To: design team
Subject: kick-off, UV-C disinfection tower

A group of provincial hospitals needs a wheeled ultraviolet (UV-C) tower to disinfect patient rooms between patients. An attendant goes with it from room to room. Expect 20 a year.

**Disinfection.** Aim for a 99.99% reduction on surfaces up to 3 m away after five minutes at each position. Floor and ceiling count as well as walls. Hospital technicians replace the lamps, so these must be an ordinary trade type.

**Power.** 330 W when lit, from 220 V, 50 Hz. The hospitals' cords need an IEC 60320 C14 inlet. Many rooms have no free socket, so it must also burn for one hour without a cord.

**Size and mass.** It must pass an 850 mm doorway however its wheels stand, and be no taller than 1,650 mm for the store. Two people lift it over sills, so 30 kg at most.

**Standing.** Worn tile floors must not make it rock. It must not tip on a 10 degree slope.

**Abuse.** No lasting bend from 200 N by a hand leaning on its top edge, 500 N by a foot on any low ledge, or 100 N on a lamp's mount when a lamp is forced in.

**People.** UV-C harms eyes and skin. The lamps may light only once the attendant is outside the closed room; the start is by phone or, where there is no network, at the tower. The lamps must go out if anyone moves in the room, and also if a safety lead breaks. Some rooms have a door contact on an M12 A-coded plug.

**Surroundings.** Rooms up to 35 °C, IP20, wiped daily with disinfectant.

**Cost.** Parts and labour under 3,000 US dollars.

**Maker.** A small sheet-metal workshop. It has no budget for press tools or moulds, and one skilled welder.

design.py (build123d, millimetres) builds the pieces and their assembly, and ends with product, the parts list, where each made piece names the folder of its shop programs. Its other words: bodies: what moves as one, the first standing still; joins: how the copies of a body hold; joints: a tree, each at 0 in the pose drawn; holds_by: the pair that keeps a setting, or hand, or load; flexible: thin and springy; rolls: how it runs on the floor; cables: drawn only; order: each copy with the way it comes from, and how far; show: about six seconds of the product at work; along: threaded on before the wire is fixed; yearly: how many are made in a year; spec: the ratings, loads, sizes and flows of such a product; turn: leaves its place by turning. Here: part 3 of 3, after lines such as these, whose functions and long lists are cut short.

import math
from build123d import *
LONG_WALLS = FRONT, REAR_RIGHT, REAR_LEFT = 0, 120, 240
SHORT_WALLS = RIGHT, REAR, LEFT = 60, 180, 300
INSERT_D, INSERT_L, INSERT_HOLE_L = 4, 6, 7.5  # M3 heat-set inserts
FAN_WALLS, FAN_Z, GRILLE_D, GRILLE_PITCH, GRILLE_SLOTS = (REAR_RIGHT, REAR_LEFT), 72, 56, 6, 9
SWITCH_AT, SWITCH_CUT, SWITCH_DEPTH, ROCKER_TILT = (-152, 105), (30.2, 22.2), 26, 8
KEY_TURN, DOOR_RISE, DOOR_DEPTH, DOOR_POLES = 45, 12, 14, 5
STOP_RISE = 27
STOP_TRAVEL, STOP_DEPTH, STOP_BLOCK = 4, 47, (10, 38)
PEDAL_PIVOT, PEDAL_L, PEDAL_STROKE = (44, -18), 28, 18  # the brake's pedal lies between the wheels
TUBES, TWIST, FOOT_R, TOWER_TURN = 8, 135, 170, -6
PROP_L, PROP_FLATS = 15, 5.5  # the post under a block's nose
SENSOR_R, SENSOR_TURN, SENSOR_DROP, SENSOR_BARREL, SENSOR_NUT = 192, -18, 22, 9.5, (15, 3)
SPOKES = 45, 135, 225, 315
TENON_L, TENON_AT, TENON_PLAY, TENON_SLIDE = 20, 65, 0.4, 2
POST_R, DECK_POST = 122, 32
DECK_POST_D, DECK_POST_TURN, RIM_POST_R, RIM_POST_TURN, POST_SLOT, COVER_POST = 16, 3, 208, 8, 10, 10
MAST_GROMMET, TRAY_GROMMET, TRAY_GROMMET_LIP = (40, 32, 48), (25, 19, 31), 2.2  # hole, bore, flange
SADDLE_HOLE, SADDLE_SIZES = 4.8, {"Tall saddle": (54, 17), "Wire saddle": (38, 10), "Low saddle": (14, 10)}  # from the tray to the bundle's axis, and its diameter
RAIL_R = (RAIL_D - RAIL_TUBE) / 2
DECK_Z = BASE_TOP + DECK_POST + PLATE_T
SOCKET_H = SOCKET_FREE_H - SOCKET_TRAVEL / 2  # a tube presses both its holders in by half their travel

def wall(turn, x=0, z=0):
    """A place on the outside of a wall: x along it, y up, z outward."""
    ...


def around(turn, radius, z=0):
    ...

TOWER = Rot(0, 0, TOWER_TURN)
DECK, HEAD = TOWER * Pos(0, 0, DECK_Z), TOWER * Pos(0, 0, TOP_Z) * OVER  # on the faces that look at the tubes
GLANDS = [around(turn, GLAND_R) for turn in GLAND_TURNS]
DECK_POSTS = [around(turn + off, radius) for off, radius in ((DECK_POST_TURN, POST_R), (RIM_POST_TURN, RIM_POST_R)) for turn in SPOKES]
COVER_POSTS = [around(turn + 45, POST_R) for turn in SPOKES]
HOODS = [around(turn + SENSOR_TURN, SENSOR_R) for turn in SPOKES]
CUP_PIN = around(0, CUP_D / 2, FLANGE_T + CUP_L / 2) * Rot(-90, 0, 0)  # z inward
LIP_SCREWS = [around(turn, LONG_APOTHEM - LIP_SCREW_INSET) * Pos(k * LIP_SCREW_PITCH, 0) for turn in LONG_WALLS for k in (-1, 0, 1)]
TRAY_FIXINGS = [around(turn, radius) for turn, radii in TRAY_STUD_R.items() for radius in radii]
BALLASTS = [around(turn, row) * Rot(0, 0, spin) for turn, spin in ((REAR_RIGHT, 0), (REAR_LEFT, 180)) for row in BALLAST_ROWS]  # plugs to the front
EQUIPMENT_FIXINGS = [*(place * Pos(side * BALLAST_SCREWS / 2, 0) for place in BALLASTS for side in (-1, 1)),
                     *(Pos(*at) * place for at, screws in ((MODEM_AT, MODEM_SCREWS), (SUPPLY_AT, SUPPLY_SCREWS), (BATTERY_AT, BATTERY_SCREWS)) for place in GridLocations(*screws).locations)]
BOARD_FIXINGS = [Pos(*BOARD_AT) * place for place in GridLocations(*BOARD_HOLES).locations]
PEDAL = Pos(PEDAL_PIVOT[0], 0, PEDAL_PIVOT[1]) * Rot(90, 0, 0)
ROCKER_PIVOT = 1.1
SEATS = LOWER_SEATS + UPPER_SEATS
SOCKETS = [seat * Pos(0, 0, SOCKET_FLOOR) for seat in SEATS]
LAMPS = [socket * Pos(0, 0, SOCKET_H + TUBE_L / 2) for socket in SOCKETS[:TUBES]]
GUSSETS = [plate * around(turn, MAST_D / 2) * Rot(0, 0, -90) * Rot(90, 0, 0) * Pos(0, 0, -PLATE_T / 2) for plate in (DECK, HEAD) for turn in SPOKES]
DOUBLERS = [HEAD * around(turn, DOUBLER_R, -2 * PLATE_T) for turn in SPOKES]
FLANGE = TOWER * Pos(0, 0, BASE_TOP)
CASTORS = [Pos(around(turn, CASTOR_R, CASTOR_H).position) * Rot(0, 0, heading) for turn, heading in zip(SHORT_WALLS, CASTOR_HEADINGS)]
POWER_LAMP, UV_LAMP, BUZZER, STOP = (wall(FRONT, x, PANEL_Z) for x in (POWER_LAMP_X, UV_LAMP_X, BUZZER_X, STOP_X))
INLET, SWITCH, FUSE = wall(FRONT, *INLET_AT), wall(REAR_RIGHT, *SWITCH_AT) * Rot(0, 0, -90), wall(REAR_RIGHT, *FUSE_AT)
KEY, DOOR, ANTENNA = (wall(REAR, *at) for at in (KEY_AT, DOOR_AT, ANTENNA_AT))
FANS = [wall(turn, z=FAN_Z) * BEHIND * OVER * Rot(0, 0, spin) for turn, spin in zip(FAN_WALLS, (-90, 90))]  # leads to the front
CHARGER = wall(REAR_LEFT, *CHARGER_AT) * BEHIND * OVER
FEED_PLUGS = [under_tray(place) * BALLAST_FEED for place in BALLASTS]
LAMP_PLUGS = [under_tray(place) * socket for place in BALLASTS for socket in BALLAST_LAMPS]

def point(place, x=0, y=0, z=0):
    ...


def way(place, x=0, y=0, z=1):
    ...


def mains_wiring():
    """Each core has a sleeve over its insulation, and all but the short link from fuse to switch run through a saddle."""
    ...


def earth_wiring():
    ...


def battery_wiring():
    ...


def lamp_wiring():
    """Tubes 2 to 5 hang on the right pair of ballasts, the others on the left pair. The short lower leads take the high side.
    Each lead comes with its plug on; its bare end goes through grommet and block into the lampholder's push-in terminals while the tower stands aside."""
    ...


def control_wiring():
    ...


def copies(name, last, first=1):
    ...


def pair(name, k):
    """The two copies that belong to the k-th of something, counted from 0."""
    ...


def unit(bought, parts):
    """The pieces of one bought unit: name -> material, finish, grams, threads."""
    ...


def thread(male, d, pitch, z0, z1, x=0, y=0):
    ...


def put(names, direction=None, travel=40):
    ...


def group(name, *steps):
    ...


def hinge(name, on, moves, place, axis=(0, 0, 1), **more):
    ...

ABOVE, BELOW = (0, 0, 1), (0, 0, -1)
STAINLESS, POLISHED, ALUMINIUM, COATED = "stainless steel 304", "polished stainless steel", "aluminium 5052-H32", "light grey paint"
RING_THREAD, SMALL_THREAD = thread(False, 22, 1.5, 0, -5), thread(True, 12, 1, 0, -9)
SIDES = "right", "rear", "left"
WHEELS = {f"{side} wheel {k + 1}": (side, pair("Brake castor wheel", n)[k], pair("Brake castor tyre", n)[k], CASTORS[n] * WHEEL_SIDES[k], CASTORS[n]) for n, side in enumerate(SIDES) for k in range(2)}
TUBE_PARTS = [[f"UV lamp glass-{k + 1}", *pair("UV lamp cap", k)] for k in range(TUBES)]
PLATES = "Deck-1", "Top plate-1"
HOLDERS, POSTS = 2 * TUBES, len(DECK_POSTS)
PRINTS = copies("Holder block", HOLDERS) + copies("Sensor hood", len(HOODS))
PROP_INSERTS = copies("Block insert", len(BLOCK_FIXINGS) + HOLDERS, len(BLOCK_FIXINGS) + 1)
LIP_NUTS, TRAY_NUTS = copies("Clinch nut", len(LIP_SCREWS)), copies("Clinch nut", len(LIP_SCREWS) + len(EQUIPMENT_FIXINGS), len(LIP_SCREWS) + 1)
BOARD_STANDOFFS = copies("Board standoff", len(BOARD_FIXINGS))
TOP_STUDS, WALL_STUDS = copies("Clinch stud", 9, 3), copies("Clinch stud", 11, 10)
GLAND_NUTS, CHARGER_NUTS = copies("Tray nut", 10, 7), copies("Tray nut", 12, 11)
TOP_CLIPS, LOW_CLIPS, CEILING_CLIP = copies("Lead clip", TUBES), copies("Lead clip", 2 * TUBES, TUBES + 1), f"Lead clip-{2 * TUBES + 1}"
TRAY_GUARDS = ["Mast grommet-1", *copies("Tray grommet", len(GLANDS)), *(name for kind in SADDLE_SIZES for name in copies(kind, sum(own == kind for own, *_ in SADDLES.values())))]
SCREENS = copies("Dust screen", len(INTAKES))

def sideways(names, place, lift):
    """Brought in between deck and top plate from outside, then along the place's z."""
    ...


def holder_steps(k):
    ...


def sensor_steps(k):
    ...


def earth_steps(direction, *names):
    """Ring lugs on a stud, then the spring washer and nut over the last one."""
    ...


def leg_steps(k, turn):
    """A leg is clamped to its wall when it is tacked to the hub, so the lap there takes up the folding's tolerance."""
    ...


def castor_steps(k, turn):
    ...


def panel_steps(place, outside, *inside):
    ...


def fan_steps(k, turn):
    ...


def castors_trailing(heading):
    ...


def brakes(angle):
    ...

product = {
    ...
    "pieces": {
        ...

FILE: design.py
        **unit("mains rocker switch KCD4, 2-pole, 16 A 250 V, snap-in", {"Mains switch housing": ("PA6", "black plastic", 11.6), "Mains switch rocker": ("PA6", "black plastic", 3.9)}),
        **unit("panel fuse holder M12 with fuse 5 x 20, T 4 A 250 V", {"Fuse holder": ("PA6", "black plastic", 7, SMALL_THREAD)}),
        **unit("4G and Wi-Fi puck antenna, M12 stud, with coaxial lead", {"Antenna": ("ABS", "black plastic", 35, SMALL_THREAD)}),
        **unit("PIR motion sensor, 150 degrees, 5 m, panel mount M12, 12 V DC 5 mA, normally closed PNP output", {"Motion sensor": ("HDPE", "black plastic", 4, SMALL_THREAD)}),
        **unit("panel nut M12 x 1, 15 across flats, brass", {"Panel nut": ("brass", "nickel", 2, thread(False, 12, 1, 0, -SENSOR_NUT[1]))}),
        **unit("split cable gland with flange and gasket, for four ready-made leads of 4 mm, over a 22 mm hole, IP54, with strain relief", {"Cable gland": ("PA6 V0", "black plastic", 12)}),
        **unit("axial fan 60 x 60 x 15, 12 V, 28 m3/h", {"Fan frame": ("pbt, glass-filled", "black plastic", 24.4), "Fan rotor": ("pbt, glass-filled, on a steel ring magnet", "dark grey plastic", 16.8)}),
        **unit("self-adhesive dust screen 124 x 92, stainless mesh 0.8 mm", {"Dust screen": (STAINLESS, "stainless steel", 12)}),
        **unit("electronic ballast 2 x 36 W T8, 24 V DC 3.3 A, for 21 to 30 V, with latching plugs, 280 x 30 x 28", {"Ballast": ("steel", "white paint", 210), "Ballast feed plug": ("PA6 V0", "black plastic", 2), "Ballast lamp plug": ("PA6 V0", "white plastic", 1)}),
        **unit("lithium-ion battery pack 7S3P, 25.2 V 15 Ah, 25 A, with protection board and 10 k thermistor on a lead, in a case", {"Battery": ("aluminium", "black paint", 1700)}),
        **unit("medical power supply, 220 V AC to 24 V DC 400 W, 16.7 A, 94 %, isolated, enclosed, with fan, 130 x 86 x 63", {"Power supply": ("aluminium", "aluminium", 600)}),
        **unit("lithium-ion battery charger for 7 cells, 24 V DC to 29.4 V 3 A, CC-CV, switches off at 0.3 A, enclosed", {"Charger": ("aluminium", "aluminium", 150)}),
        **unit("4G modem and Wi-Fi access point with 3.3 V serial port, 12 V 2 W", {"Modem": ("ABS", "dark grey plastic", 50)}),
        **unit("insulated ring lug RV1.25-4, for 1 mm2 on M4", {"Earth ring terminal": ("copper, tinned", "tin", 0.7)}),
        **unit("weld stud M4 x 8, ISO 13918 PT, steel 4.8, copper plated", {"Weld stud": ("mild steel S235", "copper plated steel", 0.73, thread(True, 4, 0.7, 2, 8))}),
        **unit("weld stud M4 x 8, ISO 13918 PT, stainless", {"Top earth stud": (STAINLESS, "stainless steel", 0.73, thread(True, 4, 0.7, 2, 8))}),
        **unit("serrated lock washer M4, DIN 6798 A, stainless, 4.3 x 8", {"Earth washer": (STAINLESS, "stainless steel", 0.14)}),
        **unit("spring lock washer M4, DIN 127 B, 4.1 x 7.6 x 0.9", {"Spring washer": ("zinc steel", "zinc steel", 0.19)}),
        **unit("serrated flange nut M4, class 8, zinc plated", {"Tray nut": ("steel, class 8", "zinc steel", 1.46, thread(False, 4, 0.7, 0, 4.6))}),
        **unit("serrated flange nut M5, class 8, zinc plated, DIN 6923", {"Standoff nut": ("steel, class 8", "zinc steel", 2.1, thread(False, 5, 0.8, 0, 5))}),
        **unit("slotted spring pin ISO 8752 4 x 16, heavy duty, 11.24 kN", {"Spring pin": ("spring steel", "oiled spring steel", 0.93)}),
        **unit("ribbed open end bush for 50.8 x 1.2 tube", {"Mast bush": ("PA6", "black plastic", 5)}),
        **unit("self-adhesive clip for a 4 mm lead, 14 x 14", {"Lead clip": ("PA6", "black plastic", 0.5)}),
        **unit("aluminium round spacer M5 x 32, threaded, outside 16", {"Deck standoff": ("aluminium", "aluminium", 16, thread(False, 5, 0.8, 0, DECK_POST))}),
        **unit("male-female hexagon standoff M5 x 10 + 8, 8 across flats, brass", {"Cover standoff": ("brass", "brass", 4.64, thread(True, 5, 0.8, -1.2, -8), thread(False, 5, 0.8, COVER_POST, 1.5))}),
        **unit("male-female hexagon standoff M3 x 15 + 6, 5.5 across flats, stainless", {"Tab prop": (STAINLESS, "stainless steel", 3, thread(True, 3, 0.5, -0.8, -INSERT_L), thread(False, 3, 0.5, PROP_L, PROP_L - 5))}),
        **{kind: {"bought": f"push-in nylon wire saddle clip, {high} high, for a {bundle} mm bundle, {SADDLE_HOLE} mm hole", "material": "PA6 V0", "finish": "white plastic", "grams": grams, "flexible": True}
           for (kind, (high, bundle)), grams in zip(SADDLE_SIZES.items(), (1.7, 1.2, 0.7))},
        **{name: {"bought": f"rubber grommet for a {hole} mm hole, {hole} x {bore}, 2 mm panel", "material": "rubber", "finish": "black rubber", "grams": grams, "flexible": True}
           for name, (hole, bore, _), grams in (("Mast grommet", MAST_GROMMET, 6.9), ("Tray grommet", TRAY_GROMMET, 3.2))},
        "Tube plug": {"bought": "tube end plug or cap, plug for tube 30 x 20 x 1-2", "material": "polyethylene", "finish": "black plastic", "grams": 3.7},
        "Lead grommet": {"bought": "silicone grommet for a 7 mm hole, 7 x 4.5, 2 mm panel", "material": "silicone", "finish": "black rubber", "grams": 0.2, "flexible": True},
        **{name: {"bought": size} for name, size in {"Clinch nut": "CLINCH M4", "Clinch stud": "STUD M4x10", "Board standoff": "STANDOFF M3x10", "Block insert": "INSERT M3x6"}.items()},
        # Bracket, flange and deck screws and the dome nuts go in with medium thread glue, which isn't listed as a join
        # Screws at the printed pieces go in dry, since that glue cracks ASA.
        **{name: {"bought": size, "finish": "stainless steel"} for name, size in {
            "Bracket screw": "ISO7380 M6x14", "Castor washer": "ISO7089 M8", "Dome nut": "DIN1587 M8", "Inlet screw": "ISO10642 M3x10", "Inlet nut": "ISO10511 M3",
            "Earth nut": "ISO4032 M4", "Bottom screw": "ISO7380 M4x6", "Equipment screw": "ISO7380 M4x6", "Board screw": "ISO7045 M3x6",
            "Flange washer": "ISO7089 M6", "Flange screw": "ISO4762 M6x20", "Deck washer": "ISO7089 M5", "Deck screw": "ISO7380 M5x12", "Cup pin": "ISO2338 3x6",
            "Lampholder screw": "ISO10642 M3x16", "Block screw": "ISO7380 M3x8", "Cover screw": "ISO7045 M5x8", "Fan screw": "TAPPING 4.8x9.5"}.items()},
    },
    "bodies": {
        "frame": ["Base shell-1"],
        **{f"{side} castor": [f"Brake castor body-{n}"] for n, side in enumerate(SIDES, 1)},
        **{name: [wheel, tyre] for name, (_, wheel, tyre, *_) in WHEELS.items()},
        **{f"{side} pedal": [f"Brake castor pedal-{n}"] for n, side in enumerate(SIDES, 1)},
        "stop button": ["Stop button head-1"], "key": ["Key switch lock-1"], "rocker": ["Mains switch rocker-1"],
        **{f"fan {k}": [f"Fan rotor-{k}"] for k in (1, 2)},
        **{f"tube {k + 1}": parts for k, parts in enumerate(TUBE_PARTS)},
    },
    "joins": [
        *([f"Frame arm-{k}", other, "weld"] for k in (1, 2, 3) for other in ("Frame hub-1", f"Frame end plate-{k}")),  # MIG
        *([name, "Mast-1", "weld"] for name in ("Mast flange-1", "Deck-1", "Top plate-1", *copies("Gusset", 8))),  # TIG, as all of the tower
        *([name, plate, "weld"] for k, plate in enumerate(PLATES) for name in (f"Rail-{k + 1}", *copies("Gusset", 4 * k + 4, 4 * k + 1))),
        *([name, "Top plate-1", "weld"] for name in copies("Doubler", len(DOUBLERS))),
        ["Top earth stud-1", "Top plate-1", "weld"], *([name, f"Frame arm-{k + 1}", "weld"] for k in range(3) for name in pair("Weld stud", k)),  # capacitor discharge
        ["Spring pin-1", "Mast flange-1", "press"],  # 4.4 to 4.6 across before it is driven in
        ["Cup pin-1", "Mast flange-1", "press"],  # m6 in a reamed hole
        ["Mast bush-1", "Mast-1", "press"], *([f"Tube plug-{k}", f"Frame arm-{k}", "press"] for k in (1, 2, 3)),  # their ribs are drawn as they lie once in
        *([cap, glass, "glue"] for glass, *caps in TUBE_PARTS for cap in caps),  # the lamp maker's basing cement
        *([name, sheet, "glue"] for names, sheet in ((TOP_CLIPS, "Top plate-1"), (LOW_CLIPS, "Deck-1"), ([CEILING_CLIP], "Base shell-1"), (SCREENS, "Bottom cover-1")) for name in names),
        *([name, piece, "press"] for k, piece in enumerate(PRINTS) for name in pair("Block insert", k)),  # melted in flush, so that the sheet bears on brass
        *([name, piece, "press"] for name, piece in zip(PROP_INSERTS, PRINTS)),
        # Self-clinching parts: the sheet flows into a groove under their knurl
        *([name, "Base shell-1", "press"] for name in LIP_NUTS + TOP_STUDS + WALL_STUDS),
        *([name, "Equipment tray-1", "press"] for name in TRAY_NUTS + BOARD_STANDOFFS),
        ["Clinch stud-1", "Bottom cover-1", "press"], ["Clinch stud-2", "Top cover-1", "press"],
        ["Mains switch housing-1", "Base shell-1", "snap"], *([name, "Equipment tray-1", "snap"] for name in TRAY_GUARDS),
        *([name, PLATES[k >= TUBES], "snap"] for k, name in enumerate(copies("Lead grommet", len(PRINTS)))),
    ],
    "joints": [
        *(hinge(f"{side} swivel", "frame", f"{side} castor", place) for side, place in zip(SIDES, CASTORS)),
        *({**hinge(name, f"{side} castor", name, place), "axis": way(castor, 0, 1, 0)} for name, (side, _, _, place, castor) in WHEELS.items()),
        # However the castors trail, two of the three pedals stand clear of their brackets.
        *(hinge(f"{side} brake", f"{side} castor", f"{side} pedal", place * PEDAL, BELOW, range=[0, PEDAL_STROKE], holds_by=[f"Brake castor pedal-{n}", f"Brake castor body-{n}"]) for n, (side, place) in enumerate(zip(SIDES, CASTORS), 1)),
        {"name": "emergency stop", "type": "slide", "on": "frame", "moves": "stop button", "at": point(STOP, z=STOP_RISE), "axis": -way(STOP), "range": [0, STOP_TRAVEL], "holds_by": ["Stop button head-1", "Stop button body-1"]},
        hinge("key switch", "frame", "key", KEY, BELOW, range=[-KEY_TURN, KEY_TURN], holds_by=["Key switch lock-1", "Key switch body-1"]),
        hinge("mains switch", "frame", "rocker", SWITCH * Pos(0, 0, ROCKER_PIVOT), (0, 1, 0), range=[-2 * ROCKER_TILT, 0], holds_by=["Mains switch rocker-1", "Mains switch housing-1"]),
        *(hinge(f"fan {k}", "frame", f"fan {k}", place) for k, place in enumerate(FANS, 1)),
        *(hinge(f"tube {k + 1} seating", "frame", f"tube {k + 1}", SOCKETS[k] * Pos(0, 0, SOCKET_H)) for k in range(TUBES)),
    ],
    "rolls": {"along": [-1, 0, 0], "wheels": [[name, tyre] for name, (_, _, tyre, *_) in WHEELS.items()]},
    # Supply rails. With a cord in the inlet the tower runs from its power supply, and without one from its battery; the two are never joined.
    #   220 V, 1.7 A: inlet > T 4 A fuse in the line > two-pole switch > power supply; sleeved 1 mm2 wires. Nothing else is on the mains.
    #   24 V, 13.6 of 16.7 A: power supply (J2, 20 A fuse) > make contact of the changeover relay K3, whose coil it feeds > main rail; 2.5 mm2 wires
    #   21 to 29.4 V, 15.6 A at most: battery (J1, 20 A fuse) > break contact of K3 > main rail; 2.5 mm2 wires
    #   charge, 3 A: 24 V > 7 A fuse > charger (J15, one four-core cable) > relay K4 > 5 A fuse > battery. K4 closes only while the tubes are out
    #     and the battery's thermistor (J16) reads 0 to 45 C, and opens when the battery is full.
    #   main rail lit, 4 x 3.3 A: a pole of relay K1 > a pole of relay K2 > 5 A fuse > J3 to J6 > ballast, and back through a shunt; the UV pilot light hangs on the first
    #   lamp circuits, 0.44 A each: ballast plug > one sheathed two-core FEP cable to each lampholder; the lower eight through two split glands, the upper eight up the mast
    #   main rail keyed, 0.4 A: 1 A fuse > key switch (J8) > power pilot light (J7) and the board's two 12 V converters
    #   12 V keyed, 0.3 A: modem (J9, with the serial pair), buzzer (J7), four motion sensors (J10 to J13, three-core cables up the mast), coils of K1 and K2
    #   12 V from key or cord, 0.3 A: controller, two fans (J17, J18, two-core cables), coil of K4
    #   earth: inlet > a stud of its own on the shell; two more studs > power supply, bottom cover and top plate > top cover, the covers' leads with slack
    # Both relay coils are fed through the door socket (J8), and each through its own contact of the stop button (J7). No axis is driven: the tower is pushed.
    # A sensor gives 12 V while nobody moves, so a dead, cut or unplugged one reads as a person. Any of them drops K1 through a latch, and K2 through the controller.
    # Each kind of lead ends in a keyed plug of its own family; those at the board are drawn down to the sockets' pads
    "cables": mains_wiring() + earth_wiring() + battery_wiring() + lamp_wiring() + control_wiring(),
    "order": [
        put("Base shell-1"), put(TOP_STUDS, ABOVE), put(WALL_STUDS, way(wall(REAR_LEFT))),  # pressed into bare metal, before the coat
        *({"put": LIP_NUTS[3 * k:3 * k + 3], "path": [(0, 0, 8), way(wall(turn)) * -25, (0, 0, -30)]} for k, turn in enumerate(LONG_WALLS)),
        group("frame", put("Frame hub-1"), *(step for k, turn in enumerate(SHORT_WALLS) for step in leg_steps(k, turn)),
              *(put(f"Tube plug-{k + 1}", -way(wall(turn)), 16) for k, turn in enumerate(SHORT_WALLS))),
        put("@frame", BELOW, 130), *(step for k, turn in enumerate(SHORT_WALLS) for step in castor_steps(k, turn)),
        *(step for k, place in enumerate((POWER_LAMP, UV_LAMP), 1) for step in panel_steps(place, [f"Signal lamp body-{k}", f"Signal lamp lens-{k}"], f"Signal lamp nut-{k}")),
        *panel_steps(BUZZER, "Buzzer body-1", "Buzzer nut-1"),
        *panel_steps(STOP, ["Stop button body-1", "Stop button head-1"], "Stop button nut-1", "Stop button contacts-1"),
        *panel_steps(DOOR, "Door socket-1", "Panel nut-3"), *panel_steps(DOOR, "Door plug-1"),
        *panel_steps(KEY, ["Key switch body-1", "Key switch lock-1"], "Key switch nut-1", "Key switch contacts-1"),
        *panel_steps(INLET, "Mains inlet-1"), *panel_steps(INLET, copies("Inlet screw", 2)), {"put": copies("Inlet nut", 2), "path": [way(INLET) * -35, (0, 0, -70)]},
        *panel_steps(SWITCH, ["Mains switch housing-1", "Mains switch rocker-1"]), *panel_steps(FUSE, "Fuse holder-1", "Panel nut-1"), *panel_steps(ANTENNA, "Antenna-1", "Panel nut-2"),
        *(step for k, turn in enumerate(FAN_WALLS) for step in fan_steps(k, turn)),
        *({"put": names, "path": [way(CHARGER) * 30, (0, 0, -90)]} for names in (["Charger-1"], CHARGER_NUTS)), put(CEILING_CLIP, BELOW, 130),
        put(copies("Earth washer", 5, 3), BELOW, 15), *earth_steps(BELOW, "inlet"), *earth_steps(BELOW, "supply"), *earth_steps(BELOW, "shell to mast", "shell to floor"),
        group("deck", put("Deck-1"), put("Rail-1", BELOW)),
        group("head", put("Top plate-1"), put("Rail-2", ABOVE), put("Top earth stud-1", ABOVE)),
        group("tower", put("Mast flange-1"), put("Mast-1", ABOVE), put("Cup pin-1", -way(FLANGE * CUP_PIN)), put("@deck", ABOVE, 1340),
              *({"put": [f"Gusset-{k + 1}"], "path": [way(GUSSETS[k], TENON_SLIDE, 0, 0), (0, 0, 10)]} for k in range(4)),
              *(put(f"Gusset-{k + 1}", way(GUSSETS[k], 1, 0, 0)) for k in range(4, 8)), put("@head", ABOVE), put(copies("Doubler", len(DOUBLERS)), ABOVE),
              put("Spring pin-1", BELOW), put(copies("Deck standoff", POSTS), BELOW), *(sideways([f"Deck screw-{k + 1}"], DECK * place, 50) for k, place in enumerate(DECK_POSTS)),
              put(copies("Cover standoff", 4), ABOVE), *(sideways([f"Standoff nut-{k + 1}"], HEAD * place, 50) for k, place in enumerate(COVER_POSTS)),
              put(["Mast bush-1", *TOP_CLIPS], ABOVE), put(LOW_CLIPS, BELOW), *(step for k in range(HOLDERS) for step in holder_steps(k)),
              *(step for k in range(len(HOODS)) for step in sensor_steps(k))),
        # The tower comes wired. As it is lowered, its plugs drop one by one through the pilot and the two open gland holes.
        put("@tower", ABOVE), put(copies("Flange washer", 4), BELOW, 130), put(copies("Flange screw", 4), BELOW, 130),
        *({"put": [name], "path": [(0, 0, -60), (TOWER * place).position.normalized() * -30, (0, 0, -70)]} for k, place in enumerate(DECK_POSTS, 1) for name in (f"Deck washer-{k}", f"Deck screw-{POSTS + k}")),
        put(copies("Cable gland", len(GLANDS)), BELOW, 130), put(GLAND_NUTS, BELOW, 130),  # shut round the hanging leads, and slid up onto their studs
        group("tray", put("Equipment tray-1"), put(TRAY_NUTS + BOARD_STANDOFFS, ABOVE, 15), put(TRAY_GUARDS, BELOW, 15),
              put([*copies("Ballast", len(BALLASTS)), "Modem-1", "Power supply-1", "Battery-1", "Controller board-1"], BELOW, 100),
              put(copies("Equipment screw", len(EQUIPMENT_FIXINGS)) + copies("Board screw", len(BOARD_FIXINGS)), BELOW, 100), put(copies("Ballast feed plug", len(FEED_PLUGS)), BELOW)),
        put("@tray", BELOW, 100), put(copies("Tray nut", len(TRAY_FIXINGS)), BELOW, 100),  # the tray comes wired and tested; the tower's plugs pass through its grommets
        put(copies("Ballast lamp plug", len(LAMP_PLUGS)), BELOW, 80),  # tower and panel are now plugged to it through the open bottom, and their leads laid in the saddles
        group("floor", put("Bottom cover-1"), put("Clinch stud-1", BELOW, 15), put(SCREENS, ABOVE, 15), put("Earth washer-1", ABOVE, 15), *earth_steps(ABOVE, "floor")),
        put("@floor", BELOW, 20), put(copies("Bottom screw", len(LIP_SCREWS)), BELOW, 15),
        *earth_steps(ABOVE, "mast", "top plate"),
        group("lid", put("Top cover-1"), put("Clinch stud-2", ABOVE, 15), put("Earth washer-2", BELOW, 15), *earth_steps(BELOW, "lid")),
        put("@lid", ABOVE, 15), put(copies("Cover screw", 4), ABOVE, 15),
        *({**put(parts, way(lamp, 0, -1, 0), 250), "turn": {"at": lamp.position, "axis": way(lamp), "angle": 90}} for parts, lamp in zip(TUBE_PARTS, LAMPS)),
    ],
    "show": [
        {"move": castors_trailing(0), "seconds": 0.5},
        {"move": {"roll": 500}, "seconds": 1.2},
        {"move": brakes(PEDAL_STROKE), "seconds": 0.3},
        {"move": {"key switch": KEY_TURN}, "seconds": 0.2},
        {"move": {"key switch": 0}, "seconds": 0.2},
        {"move": {"fan 1": 720, "fan 2": 720}, "light": True, "seconds": 1.8},
        {"move": {"emergency stop": STOP_TRAVEL}, "light": False, "seconds": 0.3},
        {"move": {"key switch": -KEY_TURN, "mains switch": -2 * ROCKER_TILT, **brakes(0)}, "seconds": 0.3},
        {"move": castors_trailing(180), "seconds": 0.6},
        {"move": {"roll": 0}, "seconds": 1.1},
    ],
    "spec": {
        "grams": 25400,
        "volts": 220, "watts": 330, "run_hours": 1, "ip": 20, "size": [704, 635, 1492],
        "loads": [{"on": "Rail-2", "newtons": 200, "way": BELOW, "at": point(HEAD * around(SPOKES[0], RAIL_R))},  # a hand that leans on the top rail
                  {"on": "Rail-1", "newtons": 500, "way": BELOW, "at": point(around(RIGHT, RAIL_R, DECK_Z))},  # a foot on the lower rail, over a castor
                  {"on": "Holder block-1", "newtons": 100, "way": -way(SEATS[0]), "at": SOCKETS[0].position}],  # a tube forced into its holder
    },
}
